We fly unmanned jet targets for air-defence crews on training ranges, and need a new subscale target drone with a pod at each wing tip.
It is launched from a rail with a rocket booster, comes down by parachute and flies again.

1. Volume: 40 aircraft a year.
2. Performance: Mach 0.8 at sea level, and turns at 9 g.
3. Engine: our turbojet, a closed unit of 62 kg, 316 mm across its casing and 1.25 m long. It gives 4.4 kN and burns up to 11.5 l/min.
4. Endurance: at least 18 minutes at full thrust.
5. Booster: our closed unit of 63 kg, 212 mm across and 1.35 m long, with an M16 stud in its head. It gives 30 kN for 2.5 s. It must stay on until it fires, and fall away by itself once spent.
6. Launcher: two parallel channels, 482 mm between centres. Each takes a foot 36 mm wide and 8 mm thick.
7. Payload: a 9 kg scoring unit in the nose, and in each pod an 8 kg signature canister, 555 mm long. It is 133 mm across over its rear 190 mm, and 118 narrowing to 72 ahead of that. The pod ahead of the canister must let radar through.
8. Recovery: level descent on land or into the sea. The electronics must stay dry.
9. Mass with pods and booster: 410 kg without fuel, and at most 750 kg at launch.
10. Size with booster: within 6.8 m long, 3.6 m wide and 1.6 m high, for our shelter.
11. Supply: 28 V on board. Our ground cable gives at most 20 A.
12. Service: range crews change control surfaces and their drives with hand tools.
13. Maker: a sheet-metal and machining shop. It has no means of laying up or curing fibre composites.

# The design

**What sets the sizes**

Mach 0.8 at sea level is a dynamic pressure of 0.5 x 1.225 x 272² = 45 kPa, which sizes the control drives. The 9 g turn sizes the wing and its joint. The booster's 30 kN, on some 660 kg, sizes the keel. The sea decides what is sealed and what may flood.

**Where the engine goes**

Eighteen minutes at 11.5 l/min is 207 litres. I make the fuselage 480 mm across, with 2 mm skins, and use its middle as an integral tank. From tank wall to parachute bulkhead is 1,527 mm; at 0.178 m² that is 272 litres gross, about 260 once the fittings are in. An engine inside this tube would take 1.25 m of it, or 222 litres. Lengthening the tube by as much gives 7.35 m, outside the shelter. So the engine hangs in a nacelle below, from the two frames that carry the wings.

Thrust bends its three hangers. Each takes 1.47 kN at 90 mm below its lower bolt: 132 N m, or 590 MPa through the bolt hole if the engine's ear gives no help. They are 8 mm hardened 420 stainless, because 304 would yield.

**Keeping 30 kN in line**

A booster parallel to the fuselage, with its head 356 mm below the axis, would push 241 mm below the centre of mass: 7.2 kN m nose up. I tilt it 11.5 degrees, so its line passes within 12 mm of the fuelled aircraft's centre of mass. That leaves 0.36 kN m.

The thrust runs through a 30 mm rod into a socket in a 7075 keel fitting. Two 20 mm shear bushes pass it to a keel beam bonded to the belly. Each carries 15 kN on a 220 mm² ring, or 68 MPa. Two steel struts rest forks on spools at the tail and hold the angle. On the rail a latch bolt keeps the spigot in its socket. It draws during the burn, when thrust has unloaded it, and drag then pulls the spent booster aft.

**The swept wing's root**

At 9 g with a quarter of the fuel left, or 6 g with full tanks, I allow 16 kN net per wing, acting 700 mm from the centre line. That is 8.5 kN m at the outer root bolts and, through the sweep, 5.2 kN m of torque. A 20 mm spar simply bent to lie on its frame would take that torque in its tongue, at about 600 MPa in shear. 7075 can't do that.

So a milled 7075 root fitting has a tongue on each wing frame, and a web that passes the torque to the rear one. The front tongue is 29 x 76 mm. Through its 16 mm hole the bending gives about 310 MPa; I estimate 400 at the worst section, against a yield of 503. The outer shoulder screw carries 55 to 60 kN and shears at 147. The holes are reamed together, so all four screws of a tongue share the load.

**Skins without composites**

The fuselage is a true cylinder from station 2,100 to 4,585, so the belly, spine and parachute cover are rolled from flat 5052 sheet. Nose, tail, wing and cowl skins are pressed and trimmed, and the halves of the cones and cowls are welded. Wing, tailplane and fin skins are 1.5 mm. Frames are cut or milled from plate. The bent tail spars of 7075 have radii of six to eight times their thickness, since tighter bends crack.

Caps, fences and the inlet are printed in PA12, which needs no tools at 40 a year. The pods are 140 mm aluminium tube with vacuum-formed polycarbonate noses for the radar. Each nose ends in a tip 44 mm across. In aluminium it would block the radar at the very front, and a solid one of polycarbonate would bend the beam. So it is turned hollow from polycarbonate, with the nose's 3 mm wall, and up to 5.5 mm round the joint.

The hatch removes the top of the forward fuselage. Its 6.5 kN m at 9 g therefore runs in a keel and two sills: 6.5 / 0.23 m = 28 kN in the keel, and 14 kN in each sill.

**Driving the control surfaces**

A solid surface hinged at its front would be tail heavy and invite flutter. I put a solid 6061 nose bar ahead of the hinge, with 0.4 mm skins on foam behind it. The bar is spar and balance weight in one, and its overhang takes an estimated third off the hinge moment.

The moment is pressure x 0.55 per radian x the integral of chord squared. Without counting the overhang:

- Aileron, 0.0076 m³: 16 N m at 5 degrees, plus about 10 of float at 9 g, so 26. Full travel of 20 degrees takes 66.
- Elevator, 0.0044 m³: 13 N m at 7 degrees, and 38 at full travel.
- Rudder, 0.0092 m³: 20 N m at 5 degrees, and 79 at full travel, or about 53 with the overhang.

One bought servo serves all five: 40 N m rated, 70 peak, 28 V. Two 42 mm levers and a link drive each shaft one to one. At the peak the link carries 70 / 0.042 = 1.67 kN with the levers square to it, and 1.77 at full travel; its rod ends bear 6.8. The 12 mm shaft of hardened 420 sees 206 MPa along its plain length, and its 9.5 mm square 390. Every shaft runs in two lined bushes, one beside the lever. The link also bends the 8 mm tongue of the fin's rear spar, to about 280 MPa of 503.

**Coming down, and staying dry**

Two pin pullers hold the parachute cover. Air lifts it with up to 700 N a bolt, and drawing a bolt then takes 490 N of the puller's 800. The drogue's spring throws the cover off. A cord cutter later frees the main parachute, whose risers end on pins at stations 2,778 and 3,536. The centre of mass lies between them, at 3,240 to 3,260, so the aircraft hangs level.

Nose, crown and hatch close on gaskets, and every electronic box is sealed in itself. The distribution board is open, and relies on those gaskets alone; if they leak, it needs a sealed case. Parachute bay and tail flood and drain.

**Lines through the tank**

Looms cross the fuel in sealed tubes, and the tail's leads part at two connectors. The in-tank pump gives 14 l/min against 11.5, and its 1 litre air trap covers 5 s. Five servos draw 20 A and everything else about 6.5, from a 30 A generator; the battery covers peaks.

**Building and opening it**

Tank frames go into the belly skin, then the keel, the wings and the spine, which closes the tank for good. After that a hand reaches the wing bolts through the tank door and the pump's opening. Tray, nose, tail, engine, parachutes, pods and booster follow.

Wing servos come out through a cover below, and tail servos once the booster's two spools and the lower tail skin are unscrewed. A surface comes off when its cross pins are driven out, its shaft is drawn and its sprung tip pin is pushed back. For an aileron the pod comes off first.

**Check against the brief**

- Mach 0.8: to be tested. 4.4 kN at 45 kPa allows 0.098 m² of drag area.
- 9 g: missed with full tanks. Two wings at 16 kN carry 362 kg between them, which is the fuselage with about a quarter of its fuel. Full, the same load comes at about 6 g, so until the wing is stronger I have the flight computer hold the turn to 6 g, and allow 9 g only once three quarters of the fuel is burnt, by the engine controller's count. For 9 g on full tanks the root fittings, front spars and wing frames must be resized for about 16 x 9 / 6 = 24 kN a wing, since the 400 MPa at the root would become 600; that adds mass. The model below doesn't have these stronger roots yet, and it can't be released until it does.
- Volume and maker: no airframe piece needs fibre lay-up. The hours for 40 a year are not costed, and until they are, the volume isn't shown.
- Engine: met. In its blanket it is 326 mm across, inside a cowl ring of about 338, and the pump gives 14 l/min against 11.5.
- Endurance: met, 260 / 11.5 = 22.6 minutes.
- Booster: held by its latch. The release in the burn is to be tested, since a stuck bolt would keep the booster on. With it on, the centre of mass at 3,470 lies at least 120 mm behind the neutral point, so the aircraft is unstable: its control in the burn, and with a stuck booster, must be worked out before release.
- Launcher: met. The shoes' feet are 36 x 8 mm, at 482 mm centres.
- Payload: the canisters fit, 133 mm in a bore of 134, which must be gauged on each tube. You give no size for the scoring unit; I drew 240 x 170 x 150 mm. Can you confirm that?
- Radar window: no metal lies ahead of the canister. The loss through the polycarbonate is to be tested.
- Recovery and sealing: to be tested. The aircraft lands on its nacelle and must fly again, so the blow on cowls and hangers has to be calculated first.
- Mass without fuel: missed, at an estimated 460 kg against 410. That is the price of metal skins. Can you accept these 50 kg, and what the stronger wing roots add, if the launch mass stays within 750 kg? At launch it is 660 to 670 kg: met.
- Size: met, at 6.10 x 3.23 x 1.43 m over bolt heads and nozzle, against 6.8 x 3.6 x 1.6.
- Supply: met. The avionics take about 4 A, which leaves the rest of the 20 A for charging.
- Service: access is there with hand tools; the time is to be tested.

Three weak spots remain. Flutter of the whole airframe isn't worked out and needs a ground vibration test, then a calculation from its results before the first flight. The balance rests on the units' masses, so each aircraft is weighed and trimmed with up to seven steel plates. At launch the tray's rubber buffers are sheared by about 190 N each for 2.5 s, more than they should carry for good. Their maker must allow this short load, or the tray needs stops fore and aft.

design.py (build123d, millimetres) builds the pieces and their assembly, and ends with product, the parts list, where each made piece names the folder of its shop programs. Its other words: bodies: what moves as one, the first standing still; joins: how the copies of a body hold; joints: a tree, each at 0 in the pose drawn; loops: pins that close a linkage; cables: drawn only; order: each copy with the way it comes from, and how far; show: about six seconds of the product at work; stands: false if it is held, hung or bolted down; yearly: how many are made in a year; spec: the ratings, loads, sizes and flows of such a product; drives: what moves each axis; balances: it walks, flies, swims or balances; tolerances: datums, sizes and fits that matter, by piece. Part 1 of 6:

FILE: design.py
"""Subscale jet target drone with tip pods and its launch booster.

x runs aft from the tip of the probe, the left wing points to -y, and z = 0 is the axis of the fuselage.
Skins and frames that exist once are drawn on that datum, as aircraft pieces are.
 
Engine, avionics, parachutes and booster are closed, bought units. The airframe is sized for 9 g and for the booster's thrust, but its wing roots bear 9 g only with a quarter of the fuel left, and 6 g with full tanks."""
import math
from functools import cache
from typing import NamedTuple

from build123d import *


# ---------------------------------------------------------------- fuselage
RADIUS, WALL = 240, 2
BOND, FIT, SEAM = 0.08, 0.1, 0.5  # half a bond line, room under a skin, half the gap at a panel's end
BODY = [  # station, bottom, top, half width, height of the widest line, fullness of the upper half
    (110, -58, -24, 17, -41, 2), (310, -101, 37, 69, -32, 2), (683, -165, 131, 148, -17, 2),
    (1060, -204, 187, 196, 0, 2), (1500, -228, 223, 225, 0, 2), (2100, -RADIUS, RADIUS, RADIUS, 0, 2),
    (4585, -RADIUS, RADIUS, RADIUS, 0, 2), (4820, -226, 228, 227, 0, 2.65), (5050, -205, 215, 210, 0, 2.75),
    (5280, -175, 201, 188, 0, 2.7), (5550, -132, 173, 152, 0, 2.3), (5750, -75, 139, 107, 20, 2), (6020, 14, 76, 31, 45, 2),
]
LENGTH, NOSE_TIP, TAIL_TIP, PROBE_LENGTH, TIP_SPIGOT = 6100, BODY[0][0], BODY[-1][0], 62, 14
NOSE_X, BAY_X, HATCH_X, TANK_X, CHUTE_X, TAIL_X, CONE_X = 683, 1090, 1300, 2365, 3955, 4555, 5520  # the seams
FRAME_W, RIM, WEB, ROW = 50, 8, 6, 12  # frames under the seams; ROW: screws from their seam
INSIDE = RADIUS - WALL - FIT
WING_FRAMES, PLATE = (2883, 3419), 12  # front faces
TAIL_FRAMES = ((4998, 5010), (5240, 5256))
STRIP_T, STRIP_ARC = 8, 10  # the extruded longeron: thickness, degrees of skin that it covers
SILL_ANGLE, BEAM_BOLT_IN, BEAM_TAP = 6, 9, 21  # the hatch's screw row; the end screws of sills and forward keel, from their inner faces
SILL_PAD_Y, SILL_PAD_Z, SILL_PAD_T = 208, (-20, 36), 10  # on the tank bulkhead's web, under the sills' screws
TRIM_R, TRIM_TOP, TRIM_T, TRIM_COUNT, TRIM_BOLTS = 180, 20, 5, 7, [(160, 0), (125, -100)]  # the bolts on the right
LOOM_HOLES, LOOM_D, WAY_D = [(-110, -180), (110, -180), (30, -200)], 24, 20  # left, right, engine; every plug but the M23 passes a bore of 20
COAX_HOLE, LIMBER_Z, FLOW_HOLES = 6, -229, [(30, -200), (-30, -200), (-84, 188)]  # fuel runs under the wing frames, and with the air through these holes
SWITCH_HOLE, UMBILICAL_HOLE, AERIAL_HOLE, RUDDER_HOLE, NOSE_HOLES = (-170, 72), (-128, -115), (0, 195), (0, -125), [(0, 130), (0, -140)]
VENT_HOLE, FRAME_WINDOW, BUSH_WALL = (84, 188), (260, -70, 110), 2
BOW_T, BOW_DEPTH, LATCH_Z, LATCH_PITCH, LATCH_STROKE, BOLT_D, LATCH_D, LATCH_L, FLANGE_T = 20, 18, 200, 54, 12, 10, 38, 110, 4
BACKING_W, BACKING_T, EYE_Y, EYE_Z, ANCHOR_X = 50, 15, 120, 140, 4488  # the drogue's eyes, and the main parachute's tie-down
STUD_L, BARREL_L, NIPPLE_L, BARB_L = 17, 20, 12, 15
LIFT_L, LIFT_W, LIFT_Z, LIFT_EYE, LIFT_WELL, LIFT_PIN = 170, 50, (186, 234), 105, (110, 30, 42), 16
LIFT_PIN_HOLE, LIFT_HEEL, LIFT_BOLTS = LIFT_PIN - 0.04, 34, [(-12, 200), (12, 200)]
TIE_T, TIE_H, TIE_Z, TIE_END = 15, 34, 215, 22  # the bars that join the two lifting fittings
# The centre fuselage is an integral tank of 260 litres, from the tank wall to the parachute bulkhead, and the wing frames are its baffles.
# Its skins are bonded all round, and every screw, conduit and fitting that passes its walls is set in polysulphide.
TANK_WALL_X, TANK_WALL_T, BULKHEAD_WINDOW, DOOR_Z = 2435, PLATE, 240, 45  # ahead of the wall, switch, socket and aerial lie dry
DOOR_HOLE, DOOR_CIRCLE, DOOR_D, DOOR_T, GASKET_T, GASKET_SQUEEZE = 140, 164, 184, 4, 2, 0.3
FILLER_X, FILLER_D, FILLER_FLANGE, FILLER_NECK = 2590, 90, 124, 60
VENT_BORE, FEED_BORE, HOSE_WALL, ENGINE_LEAD = 12, 10, 2, 7  # of the hoses, and so of their nipples
VENT_HOSE, FEED_HOSE = VENT_BORE + 2 * HOSE_WALL, FEED_BORE + 2 * HOSE_WALL
PUMP_D, PUMP_L, PUMP_FLANGE, PUMP_CIRCLE, PUMP_Z, PUMP_PORT, FEED_X, STRAINER_X = 130, 200, 176, 156, -60, 38, 3340, 3640
LOOM_CONDUIT, WING_CONDUIT, CONDUIT_PLAY, CONDUIT_OUT, TUBE_BEND = (LOOM_D, 2), (14, 1.5), 0.2, 6, 3  # tubes as diameter and wall; they bend at 3 diameters
WING_WAY_X, WING_WAY_ANGLE, WING_CONDUIT_R, ENGINE_WAY_X, ENGINE_CONDUIT_R = 3340, -32, 110, 2600, 120  # where they leave the belly, and how far from the axis they run
PACK_L, PACK_R, PACK_Z, PACK_EDGE, PACK_CROWN, DROGUE = 420, 218, (-170, 110), 30, 1600, (300, 220, 140)
PACK_TOP, DROGUE_CAP, CRADLE_T, CRADLE_PITCH, CRADLE_CORNER = PACK_Z[1], (50, 8), 20, 300, (55, -67)
KEEL_W, KEEL_TOP, KEEL_BOLTS = 50, -208, [(-12, -221), (12, -221)]
TRAY_X, TRAY_W, TRAY_Z, TRAY_T, TRAY_R, SHEET, SHEET_R = (1345, 2320), 300, -100, 6, 9, 4, 4
BUFFER_D, BUFFER_H, BUFFER_Y, BUFFER_IN, LEDGE_W, LEDGE_BOLTS = 40, 30, (35, 85), 42, 220, [(-60, -152), (60, -152)]
BUFFER_THREAD, BUFFER_TAP, LEDGE_LEG, LEDGE_LIP = 8, 8, 20, 3  # a buffer's tapped holes; a ledge's upright, and its reach past the buffers
BOX, BATTERY, SPARE_BATTERY, SCORER, FOOT = (150, 110, 110), (210, 110, 150), (210, 110, 90), (240, 170, 150), 16
BOX_X, BATTERY_X, BOX_Y = (1735, 1925), 1510, 72
BOARD, BOARD_X, BOARD_EDGE, STANDOFF, TRAY_HOLE = (190, 270, 2), 2120, 6, 12, (2245, 50, 110)
LOOM_BAR, LOOM_BAR_X, LOOM_BAR_SCREW, CLIP_Y = (12, 160, 20), 2228, 70, (-38, 38, 0)  # the clips of the left, right and engine looms
CLIP_R, CLIP_W, CLIP_LEG, CLIP_SCREW = 12.3, 12, 1.8, 18  # cushioned loop clamp for a loom of 20
CUTTER = (60, 30)  # length, diameter
TAIL_STRUT_D, TAIL_STRUT_IN, TAIL_STRUT_HOLES = 20, 22, ([(140, 145), (65, -178)], [(60, 165), (30, -160)])  # the right ones, front and rear
TAIL_DRAIN_D, TAIL_DRAIN_OFF, MAST_BORE = 8, 10, 4  # the tail's drain holes, and how far they lie behind its frames; the drain mast's bore
COUPLER_PITCH, COUPLER_L = 40, (30, 36)  # the connectors in the tail bulkhead: their screws, and their reach forward and aft
RISER_NOTCH = (45, 24, 34)  # in the parachute cover's front edge: place, width, length
AERIAL_X, HATCH_BOW_X, HATCH_BOW_T, BAY_VENT_D, SCOOP_X, SCOOP_L, SCOOP_R, SCOOP_ANGLE = 1190, 1825, 12, 12, 5680, 85, 12, 13


# ---------------------------------------------------------------- wing and tail
class Panel(NamedTuple):
    """A lifting surface in its own frame: x aft, y along the span from the centre line, z through its thickness."""
    lead: tuple  # leading edge: station on the centre line, and its run aft for each mm of span
    trail: tuple
    thick: float  # of the hollow, as a share of its chord
    wall: float
    land: float  # width of the bond at the trailing edge
    hinge: tuple  # station on the centre line, sweep
    flap: tuple  # control surface: span at its root, length along the hinge, rake of its root edge
    nose: float  # how far the centre of its round nose lies ahead of the hinge
    reach: float  # of its torque shaft, from that root to the lever
    link: float  # from that shaft to the servo's
    pins: int
    rear: float  # thickness of the spar that carries its hinges
    places: tuple  # the right or only one first


class Spar(NamedTuple):
    """A plate spar whose root is bent, or has a fitting, to lie on a frame."""
    face: float  # station of the frame's rear face
    t: float
    span: tuple  # inner end, bend, where it leaves the fuselage, outer end
    sweep: float
    root: float  # height of its tongue
    bolts: tuple  # spans


WING_Z, TAILPLANE_Z, FLIP = -125, 110, Rot(180, 0, 0)
WING = Panel((2454, 0.84), (3582, 0.38), 0.091, 1.5, 6, (3369.5, 25), (822, 620, 25), 18, 190, 140, 2, 12, (Pos(0, 0, WING_Z), Pos(0, 0, WING_Z) * FLIP))
TAILPLANE = Panel((4673, 1.07), (5400, 0.384), 0.083, 1.5, 6, (5257.5, 25), (195, 408, 25), 19, 65, 120, 2, 8, (Pos(0, 0, TAILPLANE_Z), Pos(0, 0, TAILPLANE_Z) * FLIP))
FIN = Panel((4438, 0.9), (5528, -0.172), 0.078, 1.5, 6, (5314, 0), (208, 468, -5), 24, 166, 120, 4, 8, (Rot(90, 0, 0),))
CREST, STRAIGHT = 0.36, 0.6  # the section: thickest place, and where its flat rear begins, as shares of the chord
WING_JOINT, WING_TIP, TAILPLANE_TIP, FIN_TIP = 794, 1454, (612, 640), (700, 733)
FLARE, FLARE_END, FLARE_RUN = 0.45, 400, 200  # the upper skin swells toward the fuselage
ROOT_GAP, COVE, FLAP_GAP, SHOULDER, ROUTED_R = 1, 17, (3, 5), 16, 3  # COVE: the fixed skins end so far ahead of the centre of a control surface's nose
HINGE_OFF, HINGE_L, HINGE_FOOT, TRAVEL = 50, 20, (22, 18), 20  # hinge line behind the rear spar; the feet of root and tip hinge; degrees each way
FLAP_SKIN, CORE_EDGE, FLAP_R = 0.4, 1.6, 7  # a control surface's skins, its core's trailing edge, and the corners between frame and core
NOSE_LAP, BOSS_AFT, BOSS_END = {WING: 8, TAILPLANE: 8, FIN: 14}, 11, 10  # of the skins on the nose bar, which sets its weight; its bosses, behind the hinge and beyond shaft and pin
SHAFT_D, SHAFT_PLAY, SQUARE, CROSS_PIN, PIN_PITCH = 12, 0.05, 9.5, (4, 20), 20
TIP_PIN, TIP_NOSE, PUSH_D = (8, 40), (6, 10), 2.5  # the sprung hinge pin: diameter and length of its barrel, and of its nose; the hole through which a rod pushes it back
ROOT_BUSH, TIP_BUSH, END_PLAY = (12, 14, 12, 20), (6, 8, 8, 12), 0.2  # bore, outside, length, flange
LEVER, LEVER_T, HUB_R, ROD_SHORT = 42, 12, 12, 40  # ROD_SHORT: a link's rod, against the link
SERVO, SERVO_DROP, SERVO_PITCH, SERVO_SIDE = (100, 42, 90), 12, 66, (20, 68)
SERVO_SHAFT, SERVO_PILOT, SERVO_BOLT, MOUNT_W = 16, 22, 6, 36
BALL_D, BALL_W, EYE_D, EYE_W, EYE_REACH, EYE_THREAD = 12.7, 9, 18, 6.75, 30, 12  # female rod end M6
RIB_T, ROOT_RIB_Y, JOINT_RIB, TIP_RIB_T, TAIL_RIB_Y, FIN_RIB = 6, 500, (785, 810), 20, 280, (244, 256)
SHELF_Z, SHELF_T, SHELF_R, SHELF_BOLTS = TAILPLANE_Z - TAILPLANE.link - SERVO[0] / 2, 10, 16, [(-60, -100), (60, -100)]
CUFF_W, CUFF_H, JOINT_GLUE = 20, 17, 0.05
WING_BLISTER = (3808, 1317, 76, 22, 7)  # station, span, length, width, height
WING_BOLT, WING_THREAD, WING_BOLT_L, SPLICE_BOLT_L, WING_WASHER = 16, 12, 40, 50, (24, 13, 2.5)  # ISO 7379 shoulder screws, each 1 shorter than its grip
SHOULDER_THREAD, WING_BOLT_Y, TAIL_BOLT = (4, 14), (22, 58, 130, 166), (8, 6)  # neck and thread beyond a shoulder
TONGUE_T, ROOT_WEB, ROOT_TAPER, ROOT_END_H, MILLED_R = (29, 17), (232, 250), 2970, 34, 11  # the root fitting: its tongues, the spans of its web, where it starts to thin
ARM_T, SPLICE, SPLICE_RUNS = 31, (15, 250), (45, 85, 185, 225)  # its arm laps the front spar; runs are along a spar, from its knee
SPAR_BAYS, SPAR_FLANGE, SPAR_WEB = ((275, 635), (700, 1365)), 10, 6  # along these runs the front spar is milled to an I
SHOE_X, SHOE_POSTS, SHOE_POST_L, SHOE_FOOT, SHOE_Z, SHOE_TAP = (2990, 3560), (3010, 3385), 40, (36, 8), (-82, -52), 17  # a rail shoe: its foot's width and thickness; its sole and its back, from the wing's plane
JOINT_RIB_RUNS, JOINT_RIB_Z = (661, 565), 12  # its screws in the front and the rear spar
TIP_LUGS, TIP_LUG_RUNS, LUG_R = ((1385, 16), (1215, 10)), ((1400, 1436), (1230,)), 7  # the tip rib's lugs on both spars: start, thickness; their screws


def rear_spar(panel, face, inner, leaves, outer, root, bolts):
    """The spar that carries the hinges, parallel to their line."""
    station, sweep = panel.hinge
    a = math.radians(sweep)
    bend = (face + panel.rear - station + HINGE_OFF / math.cos(a)) / math.tan(a) if sweep else leaves
    return Spar(face, panel.rear, (inner, bend, leaves, outer), sweep, root, bolts)


# At 9 g with a quarter of the fuel left, or 6 g with full tanks, a wing's lift, less its own and its pod's weight, is 16 kN: 8.5 kN m of bending at the outer bolts, and by the sweep 5.2 kN m of torque.
# The root fitting's front tongue takes the bending, and its web passes the torque to the rear frame: 400 MPa at the worst section, against a yield of 503.
# Its bonded skins close each wing to a box, with a torsional stiffness of about 90 kN m2 at half span.
# The outer bolt carries 55 kN on its plain shoulder, which shears at 147. Each panel is built in a fixture that pins its tongues, and the bolts' holes get their last reaming together.
WING_SPARS = (Spar(WING_FRAMES[0] + PLATE, 20, (4, 290, 290, WING_TIP - TIP_RIB_T), 39, 76, WING_BOLT_Y),
              rear_spar(WING, WING_FRAMES[1] + PLATE, 4, 300, WING_TIP - TIP_RIB_T, 32, WING_BOLT_Y))
TAILPLANE_SPARS = (Spar(TAIL_FRAMES[0][1], 12, (60, 228, 262, TAILPLANE_TIP[0]), 45, 32, (72, 165)),
                   rear_spar(TAILPLANE, TAIL_FRAMES[1][1], 40, 200, TAILPLANE_TIP[0], 22, (52, 104)))
FIN_SPARS = (Spar(TAIL_FRAMES[0][1], 8, (90, 275, 290, FIN_TIP[0]), 20, 44, (110, 170)),
             rear_spar(FIN, TAIL_FRAMES[1][1], 45, 215, FIN_TIP[0], 28, (95, 160)))

# ---------------------------------------------------------------- nacelle, pods and booster
ENGINE_Z, INLET_X, COWL_END, NOZZLE_X = -420, 2370, 3750, 4115
COWL = [(2440, -401, 112), (2560, -403, 127), (2800, -407, 144), (3100, -413, 158), (3415, -418, 171), (3700, ENGINE_Z, 177), (COWL_END, ENGINE_Z, 177)]  # station, centre, radius
PYLON_X, PYLON_HALF, PYLON_NOSE = (2460, 3100), 105, 7  # its nose, where it reaches its width
LIP = [(112, 70), (103, 30), (96, 6), (92, 0), (88, 6), (86, 30)]  # radius, distance behind the inlet
DUCT_X, DUCT_WALL, SEAL_GAP, SEAL_T, ENGINE_X, INTAKE_R, FLANGE_R = 2520, 3, 6, 9, 2860, 92, 106
ENGINE = [(FLANGE_R, 0), (FLANGE_R, 12), (100, 12), (100, 190), (128, 260), (128, 580), (158, 660), (158, 899), (120, 899), (116, 1050), (88, 1250)]
BLANKET_T, BLANKET_END = 5, 1170
PLUG_BOX, PLUG_BOX_X, ENGINE_PORT_Y, ENGINE_PORT_Z = (70, 140, 64), 3000, (-36, 36, 58), -300  # on the engine, for control, starter and generator
COOLING_X, COOLING_ANGLE, COOLING_D = 3200, 11, 30  # the jet draws air in here, over the engine and out round the nozzle
HANGER_W, HANGER_T, HANGER_Y, HANGER_Z, EAR_Z = 30, 8, 60, (-165, -195), -285
RING_T, RING_EAR, RAIL_X, RAIL_W, RAIL_Z, RAIL_ROW = 6, (24, 12, 14), (3130, 3795), 20, -245, -232  # an ear's length, thickness and lap on its rail
FAIRING_T, FAIRING_R, FAIRING_NECK, FAIRING_LIP = 1.5, 175, 97, 3  # inner radii at its two ends, and of its lip's edge
FAIRING_KNEES, FAIRING_BLENDS = (3885, 4078), (250, 150)  # the stations between which it is a cone, and the radii there
SHIELD_Z, SHIELD_TAB, SHIELD_L, SHIELD_ANGLE = -251, 46, 175, 33
POD_X, POD_Y, POD_PITCH, POD_R, POD_WALL = 3900, 1530, 2, 70, 3
POD_NOSE, POD_JOINT, POD_TAIL, POD_END, POD_TIP_R = -893, -360, 523, 630, 22  # along the pod
POD_BOLTS, POD_PAD, POD_RING_L, POD_LAP = (-130, 30), (-240, 120, 32), 30, 25
POD_SEAM = (-210, 1.5, 0.5)
POD_DISC, CANISTER_NOSE = (62, 2, 8), [(36, -700), (59, -460)]  # radius, thickness and depth of its seat; radius and place
BOOSTER_HEAD, BOOSTER_TILT, BOOSTER_R = (4711, -356), 11.5, 106
CASE, NOZZLE_END, NOZZLE_R = (180, 1120), 1345, 78  # along the booster, from its head
BANDS, SADDLE_BANDS, BAND_W, BAND_T = (192, 1105), (564, 688), 22, 0.8
SADDLE_W, TOE, TOE_LAP, POST, BOX_SEAT = 44, 10, 7, (503, 546, 186), 124  # toes reach so far past their bands; the post's ends and height, and the seat's, from the booster's axis
ARMING_BOX, ARMING_X, ARMING_FOOT = (68, SADDLE_W, 128), 5298, (26, 5)  # its foot: length and thickness
LUG, LUG_HORN, LUG_SIDE = (237, 253), (107, 174), [(50, 90), (107, 160), (107, 188), (75, 188), (35, 158)]  # its faces; its bolts and its right half, across and up from the booster's axis
BRACE_W, BRACE_ROOT, BRACE_ENDS, BRACE_TIP = 16, 72, (14, 26), 36  # its bolt in the head; its reach past both bolts
STAY_TUBE, STAY_AT, STAY_KNEE, STAY_DROP, STAY_IN, LEAD_HOLE = (12, 2.5), (62, 138), 540, 68, 9, (128, 10)
KNUCKLE_AT, KNUCKLE_D, KNUCKLE_T = (5289, -93), 42, 22
SWAY_AT, SWAY_SCREW, SWAY_PAD = (5298, -22), (32, 10, 30), (5278, 5380, 30, 6)  # its head and its length; the pad's ends, height and thickness
ROD_D, SPIGOT_D, COLLAR_D, COLLAR, SOCKET_DEPTH, ROD_IN = 30, 25, 40, (-325, -215), 32, 30
FITTING_X, FITTING_W, FITTING_BOLTS, KEEL_FAIRING, KEEL_CROWN = 4270, 40, (4290, 4325), (3990, 4530), 26
FAIRING_SCREW_X, BLADE_SINK = ((4075, 4220), (4432, 4470)), 2  # the keel fairings' screws, and the run of their countersinks above the heads
SHEAR_BUSH, BUSH_SEAT, BUSH_PRESS, FITTING_TAP, STAY_TAP = (20, 16), 8, 0.04, 31, 18  # the keel spacers' diameter and length; depths of seats and threads
STRUT_X, STRUT_T, STRUT_R, STRUT_FOOT, STRUT_ANGLE, STRUT_Y = (5237, 5284, 5316), 10, 25, (-332, -282), 53, 202  # its front edge, and its rear one below and above the knee
STRUT_BOLTS, STRUT_BEAK = [(5258, -293), (5258, -318)], (42, 40)  # the beak's reach ahead of the spool, and its height above it
SPOOL_Z, SPOOL_D, SPOOL_L, SPOOL_SHOULDER, SPOOL_FOOT = -25, 16, 30, 9, 15
RELEASE, RELEASE_IN, RELEASE_BITE = (90, 32, 34), 17, 10  # the booster's latch; its bolt, from the socket's mouth and into the spigot
THRUST = 30000

# ---------------------------------------------------------------- standard parts
PITCH = {3: 0.5, 4: 0.7, 5: 0.8, 6: 1, 8: 1.25, 10: 1.5, 12: 1.75, 16: 2}
FITTED, BEZEL_HOLE = 0.1, 16.5  # a fitted hole's room round its bolt or pin; for the M16 barrels
CLEAR = {3: 3.4, 4: 4.5, 5: 5.5, 6: 6.6, 8: 9, 10: 11, 12: 13, 16: 17.5}
CAP_HEAD = {3: (5.5, 2.5), 4: (7, 3), 5: (8.5, 4), 6: (10, 5), 8: (13, 6), 10: (16, 8), 12: (18, 10)}  # ISO 4762: head, key
SUNK_HEAD = {4: (8.96, 2.5), 5: (11.2, 3), 8: (17.92, 5)}  # ISO 10642
SMALL_HEAD = {4: (6, 2), 5: (8, 2.5)}  # small-head countersunk screws, for thin skins
PLUG_D, PLUG_L, PLUG_IN, SOCKET_D, SOCKET_L = 16, 26, 8, 12, 10  # M12 circular connector
COAX_PLUG_D, COAX_D, COAX_PITCH = 15, 11.1, 25.4 / 28  # TNC connector, 7/16-28
POWER_PLUG_D, POWER_PLUG_L, POWER_D, POWER_LEAD = 28, 55, 23, 16  # M23 circular connector; its cable has two cores of 10 mm2
TERMINAL_T, TERMINAL_D, TERMINAL_L = 1, 5.6, 14  # crimp ring terminal M5
BASE, TOP = (Align.CENTER, Align.CENTER, Align.MIN), (Align.CENTER, Align.CENTER, Align.MAX)


def sin(degrees):
    return math.sin(math.radians(degrees))


def cos(degrees):
    return math.cos(math.radians(degrees))


def tan(degrees):
    return math.tan(math.radians(degrees))


def spread(first, last, count):
    return [first + (last - first) * k / (count - 1) for k in range(count)]


def seat(point, outward):
    """The place of a screw's head, with its shank pointing away from outward."""
    return Plane(point, z_dir=outward).location


def axis_of(place):
    return Plane(place).z_dir


def across(x):
    """A sketch plane across the fuselage: its x is y, its y is z."""
    return Plane.YZ.offset(x)


def beside(y):
    """A sketch plane along the fuselage: its x is x, its y is z; it faces left."""
    return Plane.XZ.offset(-y)


def blend(rows, x):
    """The row at x, on a smooth curve through the rows that never overshoots them."""
    if not rows[0][0] < x < rows[-1][0]:
        a, b = rows[:2] if x <= rows[0][0] else rows[-2:]
        return [u + (v - u) * (x - a[0]) / (b[0] - a[0]) for u, v in zip(a[1:], b[1:])]
    k = max(i for i, row in enumerate(rows) if row[0] <= x)
    h = rows[k + 1][0] - rows[k][0]
    t, out = (x - rows[k][0]) / h, []
    for i in range(1, len(rows[0])):
        rates = [(rows[j + 1][i] - rows[j][i]) / (rows[j + 1][0] - rows[j][0]) for j in (max(k - 1, 0), k, min(k + 1, len(rows) - 2))]
        p, q = (2 * a * b / (a + b) if a * b > 0 else 0 for a, b in zip(rates, rates[1:]))
        out.append((1 + 2 * t) * (1 - t) ** 2 * rows[k][i] + t * (1 - t) ** 2 * h * p + t * t * (3 - 2 * t) * rows[k + 1][i] + t * t * (t - 1) * h * q)
    return out


def curve(points):
    return Edge.make_spline(points, parameters=list(range(len(points))))


def lines(*points):
    return [Edge.make_line(a, b) for a, b in zip(points, points[1:])]


def stand_off(point, along, around, distance, way):
    """The point moved off its surface by distance, and slid back along it into its own section, which is square to way."""
    normal = around.cross(along).normalized()
    return point + normal * distance - along * (distance * normal.dot(way) / along.dot(way))


def turned(profile, axis=Axis.Z):
    """A round body from (radius, distance along the axis) pairs."""
    with BuildPart() as body:
        with BuildSketch(Plane(axis.position, x_dir=(r := Plane(axis.position, z_dir=axis.direction).x_dir), z_dir=r.cross(axis.direction))):
            Polygon(*profile, align=None)
        revolve(axis=axis)
    return body.part


@cache
def blind(d, depth, pilot=0):
    """The room of a blind hole below z = 0, with the drill's point; pilot: the tap drill, which goes three pitches further."""
    r, end = (pilot or d) / 2, depth + (3 * PITCH[d] if pilot else 0)
    step = [(d / 2, -depth)] + ([(r, -depth), (r, -end)] if pilot else [])
    return turned([(0, 1), (d / 2, 1), *step, (0, -end - r / tan(59))])


def tapped(d, depth):
    return blind(d, depth, round(d - PITCH[d] + 0.01, 1))


@cache
def countersunk(d, small=False):
    """The room of a flush screw's hole; the cone runs on above the face, which may be curved."""
    r, head = CLEAR[d] / 2, (SMALL_HEAD if small else SUNK_HEAD)[d][0] / 2
    with BuildPart() as room:
        for z in spread(0.6, r - head, 3):
            with BuildSketch(Plane.XY.offset(z)):
                Circle(head + z)
        loft()
        Cylinder(r, 13, align=TOP)
    return room.part


def bent_tube(corners, d, wall):
    """From corner to corner, with bends of three diameters' radius."""
    with BuildPart() as tube:
        with BuildLine() as path:
            FilletPolyline(*corners, radius=TUBE_BEND * d)
        with BuildSketch(Plane(corners[0], z_dir=corners[1] - corners[0])):
            Circle(d / 2)
            Circle(d / 2 - wall, mode=Mode.SUBTRACT)
        sweep(path=path.wire())
    return tube.part


def k_factor(t, radius):
    return 0.38 if radius <= t else 0.43 if radius <= 3 * t else 0.5


def allowance(t, radius, angle):
    return math.radians(abs(angle)) * (radius + t * k_factor(t, radius))


class Folded(NamedTuple):
    """A blank, with its bends square to its x as (start, angle), and where it lies in its piece."""
    flat: Sketch
    t: float
    radius: float
    bends: list
    plane: Plane


def fold(sheet):
    parts, at, start = [], sheet.plane.location, -9000
    for end, angle in [*sheet.bends, (9000, 0)]:
        band = Face(Wire.make_polygon([(start, -9000), (end, -9000), (end, 9000), (start, 9000)]))
        strip = (sheet.flat.face() & band).faces()[0]
        parts.append(at * Solid.extrude(strip, (0, 0, sheet.t)))
        if angle:
            y0, y1 = (pick(v.Y for v in strip.vertices() if abs(v.X - end) < 1e-4) for pick in (min, max))
            pivot = sheet.t + sheet.radius if angle > 0 else -sheet.radius
            section = Face(Wire.make_polygon([(end, y0, 0), (end, y1, 0), (end, y1, sheet.t), (end, y0, sheet.t)]))
            parts.append(at * Solid.revolve(section, abs(angle), Axis((end, 0, pivot), (0, -angle, 0))))
            start = end + allowance(sheet.t, sheet.radius, angle)
            at = at * Pos(end, 0, pivot) * Rot(0, -angle, 0) * Pos(-start, 0, -pivot)
    return parts


# ---------------------------------------------------------------- the fuselage's surface; angles run from +y up over the spine
def outline(x, angle):
    bottom, top, half, mid, n = blend(BODY, x)
    high, n = (top - mid, n) if sin(angle) > 0 else (mid - bottom, 2)
    r = (abs(cos(angle) / half) ** n + abs(sin(angle) / high) ** n) ** (-1 / n)
    return Vector(x, r * cos(angle), mid + r * sin(angle))


def slopes(x, angle):
    return outline(x + 0.5, angle) - outline(x - 0.5, angle), outline(x, angle + 0.01) - outline(x, angle - 0.01)


def on_skin(x, angle, depth=0):
    along, around = slopes(x, angle)
    return Plane(outline(x, angle), x_dir=along, z_dir=around.cross(along)).offset(-depth).location


def under_skin(x, angle, depth):
    return stand_off(outline(x, angle), *slopes(x, angle), -depth, Vector(1, 0, 0))


def half_ring(x, depth, facing, gap=0):
    """Points on the half of a section that faces that angle, up to gap from its parting."""
    short = math.degrees(gap / (blend(BODY, x)[2] - depth))
    return [under_skin(x, a, depth) for a in spread(facing - 90 + short, facing + 90 - short, 25)]


def ring(x, depth):
    return Wire([curve(half_ring(x, depth, facing)) for facing in (90, 270)])


def stations(x0, x1):
    return spread(x0, x1, max(round((x1 - x0) / (30 if x0 > TANK_X else 50)), 2) + 1)


def hull(x0, x1, depth):
    """All that lies that deep under the skin, between two stations."""
    if x0 > BODY[5][0] and x1 < BODY[6][0]:
        return Solid.make_cylinder(RADIUS - depth, x1 - x0, across(x0))
    return Solid.make_loft([ring(x, depth) for x in stations(x0, x1)])


def half_shell(x0, x1, facing, gap=BOND):
    """The skin on that side, between two seams."""
    def section(x):
        out, inner = half_ring(x, 0, facing, gap), half_ring(x, WALL, facing, gap)
        if straight:
            return Wire([*(Edge.make_three_point_arc(*p[::12]) for p in (out, inner)), *lines(out[0], inner[0]), *lines(out[-1], inner[-1])])
        return Wire([curve(out), *lines(out[-1], inner[-1]), curve(inner[::-1]), *lines(inner[0], out[0])])
    straight = x0 > BODY[5][0] and x1 < BODY[6][0]
    return Solid.extrude(Face(section(x0)), (x1 - x0, 0, 0)) if straight else Solid.make_loft([section(x) for x in stations(x0, x1)])


def in_fuselage(point):
    mid = blend(BODY, point.X)[3]
    edge = outline(point.X, math.degrees(math.atan2(point.Z - mid, point.Y)))
    return math.hypot(point.Y, point.Z - mid) < math.hypot(edge.Y, edge.Z - mid)


# ---------------------------------------------------------------- the surface of a wing, tailplane or fin
def chord_ends(panel, y):
    """Nose and tail of the hollow."""
    return panel.lead[0] + panel.lead[1] * y + panel.wall * math.hypot(1, panel.lead[1]), panel.trail[0] + panel.trail[1] * y - panel.land


def swell(y, flare):
    return 1 + flare * (max(FLARE_END - y, 0) / FLARE_RUN) ** 2


def hollow(panel, x, y, flare=0):
    """Half the height of the hollow: an elliptic nose, a crown, and a flat rear."""
    nose, tail = chord_ends(panel, y)
    share = (x - nose) / (tail - nose)
    if share < CREST:
        form = math.sqrt(max(1 - (1 - share / CREST) ** 2, 0))
    else:
        form = 1 - 4 * (min(share, STRAIGHT) - CREST) ** 2
        form *= min((1 - share) / (1 - STRAIGHT), 1)
    return form * panel.thick / 2 * (tail - nose) * swell(y, flare)


def foil_point(panel, u, y, off, flare=0):
    """A point on the curved front, from the nose (u = 0) to the flat rear (1), standing off the hollow."""
    def at(u, y):
        nose, tail = chord_ends(panel, y)
        x = nose + (tail - nose) * STRAIGHT * (0.15 * u + 0.85 * u ** 3) ** 2
        return Vector(x, y, math.copysign(hollow(panel, x, y, flare), u))
    return stand_off(at(u, y), at(u, y + 0.5) - at(u, y - 0.5), at(u + 0.001, y) - at(u - 0.001, y), off, Vector(0, 1, 0))


def foil_side(panel, y, off, flare=0):
    """One side of a section: the points of its front, and the end of its flat rear at the trailing edge."""
    x = panel.trail[0] + panel.trail[1] * y
    return [foil_point(panel, u, y, off, flare) for u in spread(0, 1, 19)], Vector(x, y, off + hollow(panel, x, y, flare))


def spans(y0, y1, flare):
    return spread(y0, y1, 17 if flare else 2)


def panel_shell(panel, y0, y1, flare=0):
    """The skin on the +z side, untrimmed."""
    def section(y):
        (out, end), (inner, _) = foil_side(panel, y, panel.wall, flare), foil_side(panel, y, 0, flare)
        rear = lines(out[-1], end, (end.X, y, 0), (end.X - panel.land, y, 0), inner[-1])
        return Wire([curve(out), *rear, curve(inner[::-1]), *lines(inner[0], out[0])])
    return Pos(0, 0, BOND) * Solid.make_loft([section(y) for y in spans(y0, y1, flare)], ruled=not flare)


def root_plan(panel, side, flare=0):
    """The plan of all that lies outside the fuselage, for the skin on that side."""
    def leaves(x, z):
        lo, hi = 60, 300
        for _ in range(14):
            y = (lo + hi) / 2
            lo, hi = (y, hi) if in_fuselage((panel.places[0] * Pos(x, y, side * z)).position) else (lo, y)
        return hi
    points = []
    for share in (0, 0.025, 0.06, 0.11, 0.18, *spread(0.26, 1.04, 10)):
        y = 200
        for _ in range(3):
            nose, tail = chord_ends(panel, y)
            x = nose + share * (tail - nose)
            low = max(hollow(panel, x, y, flare), 0)
            y = max(leaves(x, low), leaves(x, low + panel.wall + (8 if flare else 5) * max(1 - share / 0.05, 0))) + ROOT_GAP
        points.append((x, y))
    points.insert(0, tuple(2 * a - b for a, b in zip(*points[:2])))
    with BuildSketch() as plan:
        with BuildLine():
            Spline(*points)
            Polyline(points[-1], (LENGTH, points[-1][1]), (LENGTH, POD_Y), (0, POD_Y), (0, points[0][1]), points[0])
        make_face()
    return plan.sketch


def hinge_frame(panel):
    """At the control surface's root: z along the hinge, outward; x forward."""
    (station, sweep), y = panel.hinge, panel.flap[0]
    return Plane((station + y * tan(sweep), y, 0), x_dir=(-cos(sweep), sin(sweep), 0), z_dir=(sin(sweep), cos(sweep), 0)).location


def flap_corners(panel, front, gaps=(0, 0)):
    """The control surface's plan as (x, z) in its hinge frame, grown by the gaps at its ends."""
    _, length, rake = panel.flap
    z0, z1, run = -gaps[0], length + gaps[1], 300
    return [(front, z0), (-SHOULDER, z0), (-SHOULDER - run, z0 + run * tan(rake)), (-SHOULDER - run, z1 + run * tan(panel.hinge[1])), (-SHOULDER, z1), (front, z1)]


def cove_plan(panel):
    corners = flap_corners(panel, panel.nose + COVE, (FLAP_GAP[0] if panel.hinge[1] else 60, FLAP_GAP[1]))
    with BuildSketch() as plan:
        Polygon(*((p.X, p.Y) for p in ((hinge_frame(panel) * Pos(x, 0, z)).position for x, z in corners)), align=None)
        fillet(plan.vertices(), ROUTED_R)
    return plan.sketch


def on_panel(panel, x, y, side=1):
    """A place on the outside of the skin over that point of the hollow."""
    z = hollow(panel, x, y)
    normal = Vector(hollow(panel, x - 0.5, y) - hollow(panel, x + 0.5, y), hollow(panel, x, y - 0.5) - hollow(panel, x, y + 0.5), side).normalized()
    return Plane((x, y, side * (z + BOND)), x_dir=Vector(0, side, 0).cross(normal), z_dir=normal).offset(panel.wall).location


def spar_station(spar, y):
    """Its rear face."""
    return spar.face + spar.t + max(y - spar.span[1], 0) * tan(spar.sweep)


def along_spar(spar, run, aft=0):
    """In plan: that far from its knee along its swept rear face, and that far behind that face."""
    return spar.face + spar.t + run * sin(spar.sweep) + aft * cos(spar.sweep), spar.span[1] + run * cos(spar.sweep) - aft * sin(spar.sweep)


def behind_spar(spar, y, aft=0):
    """In plan: where the line that far behind its rear face crosses that span."""
    return along_spar(spar, (y - spar.span[1] + aft * sin(spar.sweep)) / cos(spar.sweep), aft)


def on_spar(spar, run, aft, way, z=0):
    """A seat that faces aft (1) or forward (-1), square to the spar."""
    return seat((*along_spar(spar, run, aft), z), (way * cos(spar.sweep), -way * sin(spar.sweep), 0))


# ---------------------------------------------------------------- where things sit
FORE, AFT, UP, DOWN, LEFT, RIGHT = (-1, 0, 0), (1, 0, 0), (0, 0, 1), (0, 0, -1), (0, -1, 0), (0, 1, 0)
HALF_W = FRAME_W / 2
ROUND, ARCH = spread(15, 345, 12), spread(30, 150, 5)


def screw_ring(x, angles):
    return [on_skin(x, a) for a in angles]


def on_face(x, points, outward):
    return [seat((x, y, z), outward) for y, z in points]


def deeper(places, depth):
    return [p * Pos(0, 0, -depth) for p in places]


def other_hand(place):
    """The same seat on the other side of the centre line."""
    point, way = place.position, axis_of(place)
    return seat((point.X, -point.Y, point.Z), (way.X, -way.Y, way.Z))


def where(places, way):
    """Those that face that way."""
    return [p for p in places if axis_of(p).dot(Vector(way)) > 0]


NOSE_SCREWS, CONE_SCREWS = screw_ring(NOSE_X - ROW, spread(22.5, 337.5, 8)), screw_ring(CONE_X + ROW, spread(22.5, 337.5, 8))
BAY_SCREWS, TAIL_SCREWS = screw_ring(BAY_X - ROW, ROUND), screw_ring(TAIL_X + ROW, ROUND)
CROWN_SCREWS = screw_ring(BAY_X + ROW, ARCH) + screw_ring(HATCH_X - ROW, ARCH)
FORWARD_SCREWS = [p for x in (BAY_X + ROW, HATCH_X + ROW, TANK_X - ROW) for p in screw_ring(x, ROUND[6:])]
SILL_SCREWS = [on_skin(x, a) for a in (SILL_ANGLE, 180 - SILL_ANGLE) for x in spread(HATCH_X + 60, TANK_X - 60, 11)]
HATCH_SCREWS, HATCH_BOW_SCREWS = screw_ring(HATCH_X + ROW, ARCH) + screw_ring(TANK_X - ROW, ARCH) + SILL_SCREWS, screw_ring(HATCH_BOW_X, ARCH)
# These screws set each frame's station and turn in its lower skin
BELLY_ANGLES = (190, 230, 310, 350)
BELLY_SCREWS = [p for x in (TANK_X + ROW, *(x + PLATE / 2 for x in WING_FRAMES), CHUTE_X - ROW, TAIL_X - ROW) for p in screw_ring(x, BELLY_ANGLES)]
TAIL_BELLY_SCREWS = [screw_ring(x, (200, 235, 305, 340)) for x in (*(sum(faces) / 2 for faces in TAIL_FRAMES), CONE_X - ROW)]
# These pass the pull of the sills and the thrust of the forward keel from the tank bulkhead into the centre skins
SILL_ANGLES, KEEL_ANGLES = ((3, 9, 171, 177), (184, 196, 344, 356)), spread(258, 282, 5)
BELLY_SCREWS += screw_ring(TANK_X + ROW, (*SILL_ANGLES[1], *KEEL_ANGLES))
BOW_X, CHUTE_MID = CHUTE_X + HALF_W + FLANGE_T + 1, (CHUTE_X + TAIL_X) / 2
BOW_SCREWS = screw_ring(BOW_X + BOW_T / 2, ARCH)
END_FOR_END = Pos(CHUTE_MID, 0, 0) * Rot(0, 0, 180) * Pos(-CHUTE_MID, 0, 0)  # from the front of the parachute bay to its rear
COVER_RAIL_L, BAY_SILL_L, LONGERON_L = TAIL_X - CHUTE_X - FRAME_W - 2, TAIL_X - CHUTE_X - FRAME_W, CHUTE_X - TANK_X - FRAME_W
RAIL_SCREWS = [seat((x, RADIUS, 0), RIGHT) for x in spread(-240, 240, 6)]
COVER_RAILS = [turn * Pos(CHUTE_MID, 0, 0) * Rot(STRIP_ARC / 2, 0, 0) for turn in (Pos(), END_FOR_END)]
BAY_SILLS = [turn * Pos(CHUTE_MID, 0, 0) * Rot(-STRIP_ARC / 2, 0, 0) for turn in (Pos(), END_FOR_END)]
ABOUT = Rot(0, 0, 180)
LONGERONS = [Pos((TANK_X + CHUTE_X) / 2, 0, 0) * turn for turn in (Pos(), ABOUT)]

SPINE_SCREWS = screw_ring(TANK_X + ROW, (*ROUND[:6], *SILL_ANGLES[0])) + screw_ring(CHUTE_X - ROW, ROUND[:6])
SILL_VENT = seat((-230, RADIUS, 0), RIGHT)
CHUTE_VENTS, FORWARD_VENTS = [sill * SILL_VENT for sill in BAY_SILLS], screw_ring(1850, (-7, 187))
SCOOP_AT, SCOOP_HOLE = screw_ring(SCOOP_X, [SCOOP_ANGLE]) + screw_ring(SCOOP_X + SCOOP_R, [SCOOP_ANGLE])
COVER_SCREWS = [turn * p for turn in (Pos(), END_FOR_END) for p in BOW_SCREWS] + [rail * p for rail in COVER_RAILS for p in RAIL_SCREWS]
LATCHES = [turn * Plane((CHUTE_X + HALF_W, 0, LATCH_Z), x_dir=RIGHT, z_dir=FORE).location for turn in (Pos(), END_FOR_END)]
LATCH_SCREWS = [latch * Pos(s * LATCH_PITCH / 2, 0, -FLANGE_T) * FLIP for latch in LATCHES for s in (1, -1)]
LIFTS = [Pos(WING_FRAMES[0], 0, 0) * ABOUT, Pos(WING_FRAMES[1] + PLATE, 0, 0)]
LIFT_SCREWS = [lift * p for lift in LIFTS for p in on_face(-PLATE, LIFT_BOLTS, FORE)]
LIFT_PIN_SEATS = [seat((x, LIFT_W / 2, TIE_Z), RIGHT) for x in (LIFT_EYE, LIFT_HEEL)]
LIFT_SPAN = WING_FRAMES[1] + PLATE - WING_FRAMES[0]
TIES = [Pos(WING_FRAMES[0] + LIFT_SPAN / 2, s * (LIFT_W + TIE_T) / 2, TIE_Z) for s in (1, -1)]
TIE_HOLES = [seat((s * (LIFT_SPAN / 2 + x), TIE_T / 2, 0), RIGHT) for s in (1, -1) for x in (LIFT_EYE, LIFT_HEEL)]
TAIL_STRUT_X = ((TAIL_X - HALF_W + WEB, TAIL_FRAMES[0][0]), (TAIL_FRAMES[0][1], TAIL_FRAMES[1][0]))
TAIL_STRUT_YZ = [[(s * y, z) for y, z in holes for s in (1, -1)] for holes in TAIL_STRUT_HOLES]
TAIL_STRUTS = [on_face(x0, points, AFT) for (x0, _), points in zip(TAIL_STRUT_X, TAIL_STRUT_YZ)]
BULKHEAD_STRUT_SCREWS = on_face(TAIL_X - HALF_W, TAIL_STRUT_YZ[0], FORE)
FRAME_STRUT_SCREWS = [on_face(TAIL_FRAMES[0][1], TAIL_STRUT_YZ[0], AFT), on_face(TAIL_FRAMES[0][0], TAIL_STRUT_YZ[1], FORE), on_face(TAIL_FRAMES[1][1], TAIL_STRUT_YZ[1], AFT)]
COUPLERS = [Plane((TAIL_X - HALF_W, y, z), x_dir=(0, -z, y), z_dir=FORE).location for y, z in LOOM_HOLES[:2]]
COUPLER_SCREWS = [coupler * Pos(s * COUPLER_PITCH / 2, 0, FLANGE_T) for coupler in COUPLERS for s in (1, -1)]
KEEL_SCREWS = [turn * p for turn in (Pos(), END_FOR_END) for p in on_face(CHUTE_X + HALF_W - WEB, KEEL_BOLTS, FORE)]
FITTING_SCREWS = [seat((x, 0, KEEL_TOP), UP) for x in FITTING_BOLTS]
KEEL_HOLES = [seat((x, 0, -RADIUS), DOWN) for x in FITTING_BOLTS]
RISER_EYES = [Plane((CHUTE_X + HALF_W, s * EYE_Y, EYE_Z), x_dir=RIGHT, z_dir=AFT).location for s in (-1, 1)]  # the rings lie level, in the plane of the cord's pull
CORD_ANCHOR = Plane((ANCHOR_X, 0, KEEL_TOP), x_dir=RIGHT, z_dir=UP).location
CRADLES = [Pos(CHUTE_MID + s * CRADLE_PITCH / 2, 0, 0) * turn for s in (-1, 1) for turn in (Pos(), ABOUT)]
CUTTER_AT = Plane((CHUTE_X + HALF_W, 0, 130), x_dir=RIGHT, z_dir=AFT).location
WEB_FACES = TANK_X - HALF_W + WEB, CHUTE_X + HALF_W - WEB  # of the two bulkheads, toward each other
DOOR_AT, PUMP_AT = (Plane((x, 0, z), x_dir=RIGHT, z_dir=way).location for x, z, way in ((TANK_WALL_X, DOOR_Z, FORE), (CHUTE_X + HALF_W, PUMP_Z, AFT)))
DOOR_SEATS, PUMP_SEATS = ([Rot(0, 0, a) * Pos(d / 2, 0, 0) for a in spread(22.5, 337.5, 8)] for d in (DOOR_CIRCLE, PUMP_CIRCLE))
DOOR_SCREWS, PUMP_SCREWS = ([at * p * Pos(0, 0, t) for p in seats] for at, seats, t in ((DOOR_AT, DOOR_SEATS, GASKET_T - GASKET_SQUEEZE + DOOR_T), (PUMP_AT, PUMP_SEATS, FLANGE_T)))
PUMP_NIPPLES, PUMP_GLANDS = [seat((0, s * PUMP_PORT, -PUMP_L), DOWN) for s in (-1, 1)], [Pos(s * PUMP_PORT, 0, FLANGE_T) for s in (-1, 1)]  # inlet, outlet; pump, valve
VENT_VALVE_AT, STRAINER_AT = seat((TANK_WALL_X + TANK_WALL_T, *VENT_HOLE), AFT), Pos(STRAINER_X, 0, -INSIDE)
CONDUIT_X = TANK_WALL_X - CONDUIT_OUT, CHUTE_X + HALF_W + CONDUIT_OUT
LOOM_CONDUITS, WING_CONDUITS = on_face(CONDUIT_X[0], LOOM_HOLES[:2], AFT), [Rot(a, 0, 0) for a in (WING_WAY_ANGLE, 180 - WING_WAY_ANGLE)]
ENGINE_CONDUIT = Rot(270, 0, 0)


def conduit_way(x, r, d):
    """Aft from the tank wall, and out along +y to the skin."""
    return [Vector(CONDUIT_X[0], r, 0), Vector(x, r, 0), Vector(x, math.sqrt(INSIDE ** 2 - d ** 2 / 4), 0)]


WING_CONDUIT_WAY, ENGINE_CONDUIT_WAY = conduit_way(WING_WAY_X, WING_CONDUIT_R, WING_CONDUIT[0]), conduit_way(ENGINE_WAY_X, ENGINE_CONDUIT_R, LOOM_D)
WALL_HOLES = [(LOOM_CONDUITS + [ENGINE_CONDUIT * seat(ENGINE_CONDUIT_WAY[0], FORE)], LOOM_D + CONDUIT_PLAY),
              ([turn * seat(WING_CONDUIT_WAY[0], FORE) for turn in WING_CONDUITS], WING_CONDUIT[0] + CONDUIT_PLAY)]


class Beam(NamedTuple):
    """Runs under the skin from the hatch frame to the tank bulkhead, and is screwed to both by its ends"""
    facing: float
    edges: tuple  # across it
    inside: tuple  # its flat inner face, from the axis, at each end
    bolts: tuple  # across it


# At 9 g the forward fuselage bends with 6.5 kN m at the tank bulkhead: 14 kN in each sill, on two M8, and 28 kN in the keel. The hatch is not counted.
SILL, FORWARD_KEEL, BEAM_X = Beam(0, (-16, 32), (186, 211), (-4, 20)), Beam(270, (-20, 20), (190, 211), (-10, 10)), (HATCH_X + HALF_W, TANK_X - HALF_W)


def beam_ends(beam):
    """The tapped holes in its front and its rear end."""
    return [[Rot(beam.facing, 0, 0) * seat((x, r + BEAM_BOLT_IN, z), way) for z in beam.bolts] for x, r, way in zip(BEAM_X, beam.inside, (FORE, AFT))]


SILL_ENDS, KEEL_ENDS = [[*end, *map(other_hand, end)] for end in beam_ends(SILL)], beam_ends(FORWARD_KEEL)
FRONT_BEAM_SCREWS, REAR_KEEL_SCREWS = deeper(SILL_ENDS[0] + KEEL_ENDS[0], -WEB), deeper(KEEL_ENDS[1], -WEB)
REAR_SILL_SCREWS = deeper(SILL_ENDS[1], -WEB - SILL_PAD_T)
# Without its booster the aircraft balances at x = 3260 empty and 3240 full. Its neutral point is at 3305 to 3350: empty, the margin is 5 to 11% of the mean chord.
# Fuelled and with its booster it weighs 660 kg and balances at x = 3470, z = -115, within 12 of the booster's line of thrust.
TRIM_X, TRIM_HOLES = BEAM_X[0] - WEB, [(s * y, z) for y, z in TRIM_BOLTS for s in (1, -1)]
TRIM_WEIGHTS = [Pos(TRIM_X - TRIM_T * k, 0, 0) for k in range(1, TRIM_COUNT + 1)]
TRIM_SCREWS, TRIM_NUTS = on_face(TRIM_X - TRIM_T * TRIM_COUNT, TRIM_HOLES, FORE), on_face(BEAM_X[0], TRIM_HOLES, AFT)


def ears(size):
    return [Pos(s * (size[0] / 2 - 10), s * (size[1] / 2 + 7), FLANGE_T) for s in (1, -1)]


CUTTER_SCREWS = [CUTTER_AT * p for p in ears(CUTTER)]
BACKING_AT = Plane((WEB_FACES[1], 0, EYE_Z), x_dir=RIGHT, z_dir=FORE).location
BACKING_RELIEF = BACKING_AT.inverse() * seat((WEB_FACES[1] - BACKING_T, CUTTER_SCREWS[0].position.Y, CUTTER_SCREWS[0].position.Z), FORE)
ENGINE_WAY, WING_WAYS = on_skin(ENGINE_WAY_X, 270), screw_ring(WING_WAY_X, (WING_WAY_ANGLE, 180 - WING_WAY_ANGLE))  # where cables leave the belly
TANK_BUSHES = on_face(WEB_FACES[0], [*LOOM_HOLES, SWITCH_HOLE, UMBILICAL_HOLE, AERIAL_HOLE], AFT)
FRAME_BUSHES, RUDDER_BUSH = [seat((x + PLATE, *VENT_HOLE), AFT) for x in WING_FRAMES], on_face(TAIL_FRAMES[1][1], [RUDDER_HOLE], AFT)
NOSE_BUSH, = on_face(BAY_X + HALF_W - WEB, NOSE_HOLES[:1], FORE)

LEDGES = [Pos(HATCH_X + HALF_W, 0, 0), Pos(TANK_X - HALF_W, 0, 0) * ABOUT]
LEDGE_Z = TRAY_Z - TRAY_T - BUFFER_H
LEDGE_SCREWS = [ledge * p for ledge in LEDGES for p in on_face(SHEET, LEDGE_BOLTS, AFT)]
BUFFER_SEATS = [Pos(BUFFER_IN, s * y, LEDGE_Z) for y in BUFFER_Y for s in (1, -1)]
BUFFERS = [ledge * p for ledge in LEDGES for p in BUFFER_SEATS]
BUFFER_SCREWS, TRAY_SCREWS = ([b * p for b in BUFFERS] for p in (Pos(0, 0, -SHEET) * FLIP, Pos(0, 0, BUFFER_H + TRAY_T)))
BOXES = [Pos(x, s * BOX_Y, TRAY_Z) for x in BOX_X for s in (-1, 1)]
BATTERIES = [Pos(BATTERY_X, s * BOX_Y, TRAY_Z) for s in (-1, 1)]
SCORER_AT = Plane((BAY_X + HALF_W - WEB, 0, -5), x_dir=RIGHT, z_dir=FORE).location


def feet(size):
    return [Pos(i * (size[0] + FOOT) / 2, j * (size[1] / 2 - 12), SHEET) for i in (-1, 1) for j in (-1, 1)]


BOX_SCREWS = [b * p for b in BOXES for p in feet(BOX)] + [b * p for b in BATTERIES for p in feet(BATTERY)] + [SCORER_AT * p for p in feet(SCORER)]
BOARD_AT = Pos(BOARD_X, 0, TRAY_Z + STANDOFF)
BOARD_HOLES = [(i * (BOARD[0] / 2 - BOARD_EDGE), j * (BOARD[1] / 2 - BOARD_EDGE)) for i in (-1, 1) for j in (-1, 0, 1)]
STANDOFFS = [Pos(BOARD_X + x, y, TRAY_Z) for x, y in BOARD_HOLES]
LOOM_BAR_AT = Pos(LOOM_BAR_X, 0, TRAY_Z)
LOOM_BAR_SEATS = [Pos(0, s * LOOM_BAR_SCREW, LOOM_BAR[2]) for s in (1, -1)]
CLIP_SEATS = [Plane((LOOM_BAR[0] / 2, y + CLIP_SCREW, LOOM_BAR[2] / 2), x_dir=RIGHT, z_dir=AFT).location for y in CLIP_Y]
LOOM_BAR_SCREWS, CLIPS = ([LOOM_BAR_AT * p for p in seats] for seats in (LOOM_BAR_SEATS, CLIP_SEATS))
CLIP_SCREWS = deeper(CLIPS, -CLIP_LEG)
TANK_EARTH = Plane((WING_FRAMES[0], -60, 150), x_dir=UP, z_dir=FORE).location  # the bonding leads' terminals, on bare metal
FRAME_EARTH = Plane((TAIL_FRAMES[1][1], 90, -115), x_dir=LEFT, z_dir=AFT).location

BLADES = [on_skin(AERIAL_X, a) for a in (72, 108, -26, 206)]
BELLY_BLADE, PITOT = on_skin(AERIAL_X + 40, 270), on_skin(AERIAL_X + 15, 224)
SATELLITE, BEACON = on_skin(2415, 90), on_skin(5465, 270)
SAFING, UMBILICAL, DRAIN = on_skin(2405, 157), on_skin(2405, 222), on_skin(4150, 254)  # the mast drains water from the parachute bay
TANK_VENT, SUMP_DRAIN, FEED_UNION = on_skin(3912, 12), on_skin(3905, 286), on_skin(FEED_X, 270)  # on the right, behind the pylon, and inside it
TAIL_DRAINS = [on_skin(x + TAIL_DRAIN_OFF, 270) for x in (TAIL_X + HALF_W, *(rear for _, rear in TAIL_FRAMES))]  # at the lowest point of each bay
FIN_WAY = on_skin(5175, 90)  # for the cables of the fin's aerials
STUDS = [*BLADES, BELLY_BLADE, PITOT, SATELLITE, BEACON, DRAIN]  # each passes the skin on an M8 stud
NOSE_PATCHES = [on_skin(765, a) for a in (11, 169)]
FIN_PATCH_SEATS = [on_panel(FIN, 5200, 605, s) for s in (-1, 1)]
FIN_PATCHES = [FIN.places[0] * p for p in FIN_PATCH_SEATS]


class Drive(NamedTuple):
    """A control surface with its servo: two equal levers and a link make a parallelogram."""
    name: str
    panel: Panel
    hinge: Location
    frame: Location  # at the lever on the torque shaft: z along the hinge, x toward the servo
    side: int  # the levers point to this side of x
    lies: int  # the link lies on this side of the levers, along z


def drive(name, panel, k, turn, side):
    hinge = panel.places[k] * hinge_frame(panel)
    return Drive(name, panel, hinge, hinge * Pos(0, 0, -panel.reach) * Rot(0, 0, turn), side, -1 if panel is TAILPLANE else 1)


def lever_place(d, x):
    """Its set screw faces the side from which a key reaches it."""
    facing = -1 if d.panel is (TAILPLANE if x else WING) else 1
    return d.frame * Plane((x, 0, LEVER_T / 2), x_dir=(0, d.side, 0), z_dir=(0, 0, -facing * d.side)).offset(-LEVER_T / 2).location


DRIVES = [drive("right aileron", WING, 0, 0, -1), drive("left aileron", WING, 1, 0, 1), drive("right elevator", TAILPLANE, 0, -90, -1),
          drive("left elevator", TAILPLANE, 1, 90, 1), drive("rudder", FIN, 0, 180, -1)]
SERVOS = [d.frame * Pos(d.panel.link, 0, -SERVO_DROP) for d in DRIVES]
LEVERS = [lever_place(d, x) for d in DRIVES for x in (0, d.panel.link)]
SET_SCREWS = [lever * seat((0, SQUARE / 2 + 6, LEVER_T / 2), RIGHT) for lever in LEVERS]
LINK_SCREWS = [d.frame * seat((x, d.side * LEVER, LEVER_T / 2 + d.lies * (LEVER_T / 2 + BALL_W)), (0, 0, d.lies)) for d in DRIVES for x in (0, d.panel.link)]
ROD_ENDS = [d.frame * Plane((x, d.side * LEVER, LEVER_T / 2 + d.lies * (LEVER_T + BALL_W) / 2), x_dir=(0, s, 0), z_dir=(s, 0, 0)).location for d in DRIVES for x, s in ((0, -1), (d.panel.link, 1))]
LOCK_NUTS = [end * Pos(0, 0, -EYE_REACH) * FLIP for end in ROD_ENDS]
LINK_RODS = [end * Pos(0, 0, -ROD_SHORT / 2) for end in ROD_ENDS[::2]]
SHELF_SERVO_SCREWS = ([s * seat((SERVO[0] / 2 + SHELF_T, 0, -z), AFT) for s in SERVOS[2:4] for z in SERVO_SIDE]
                      + [SERVOS[4] * seat((s * SERVO_PITCH / 2, 0, -SERVO[2] - SHELF_T), DOWN) for s in (1, -1)])
SHELF_SCREWS = on_face(TAIL_FRAMES[1][0] - SHELF_T, SHELF_BOLTS, FORE)
MOUNT_T = SERVO_DROP - 2
WING_SERVO_SCREWS = [s * Pos(i * SERVO_PITCH / 2, 0, MOUNT_T) for s in SERVOS[:2] for i in (1, -1)]
MOUNT_SEATS = [Pos(0, 0, -WING.reach) * seat((HINGE_OFF, y, MOUNT_T / 2 - SERVO_DROP), FORE) for y in (10, -10)]
MOUNT_FEET = [seat((HINGE_OFF + WING.rear - WING.link, p.position.Y, MOUNT_T / 2), FORE) for p in MOUNT_SEATS]
HINGE_FEET = [seat((HINGE_OFF, 0, z), AFT) for z in (5, HINGE_L - 5)]
MOUNT_SCREWS = [d.hinge * p for d in DRIVES[:2] for p in MOUNT_SEATS]


def root_hinges(panel):
    """In the hinge frame: one at the control surface, and one at its lever; each bush's flange faces that piece."""
    return [Pos(0, 0, -1 - END_PLAY) * FLIP, Pos(0, 0, LEVER_T + 2 - panel.reach)]


def tip_hinge(panel):
    return Pos(0, 0, panel.flap[1] + 1 + END_PLAY)


def push_hole(panel):
    """On the hinge's axis, where it leaves the tip rib or cap."""
    y = {WING: WING_TIP, TAILPLANE: TAILPLANE_TIP[1], FIN: FIN_TIP[1]}[panel]
    return hinge_frame(panel) * Pos(0, 0, (y - panel.flap[0]) / cos(panel.hinge[1]))


def hinge_screws(panel):
    return [h * p for h in (*root_hinges(panel), tip_hinge(panel)) for p in deeper(HINGE_FEET, -panel.rear)]


def cross_pins(panel):
    return [seat((0, 0, 12 + k * PIN_PITCH), RIGHT) for k in range(panel.pins)]


def shaft_in(panel):
    """How far the torque shaft enters its control surface."""
    return panel.pins * PIN_PITCH + 5


def spar_bolts(panel, spar):
    """On the rear of the frame, in the aircraft's coordinates."""
    return [place * seat((spar.face, y, 0), FORE) for place in panel.places for y in spar.bolts]


WING_GRIP = WING_BOLT_L + 1  # the front tongue and its frame, or the rear spar, its frame and the rear tongue
WING_BOLTS = [p * Pos(0, 0, -t) * FLIP for spar, t in zip(WING_SPARS, (TONGUE_T[0], WING_SPARS[1].t)) for p in spar_bolts(WING, spar)]
SPLICE_SEATS = [on_spar(WING_SPARS[0], run, -WING_SPARS[0].t, -1) for run in SPLICE_RUNS]
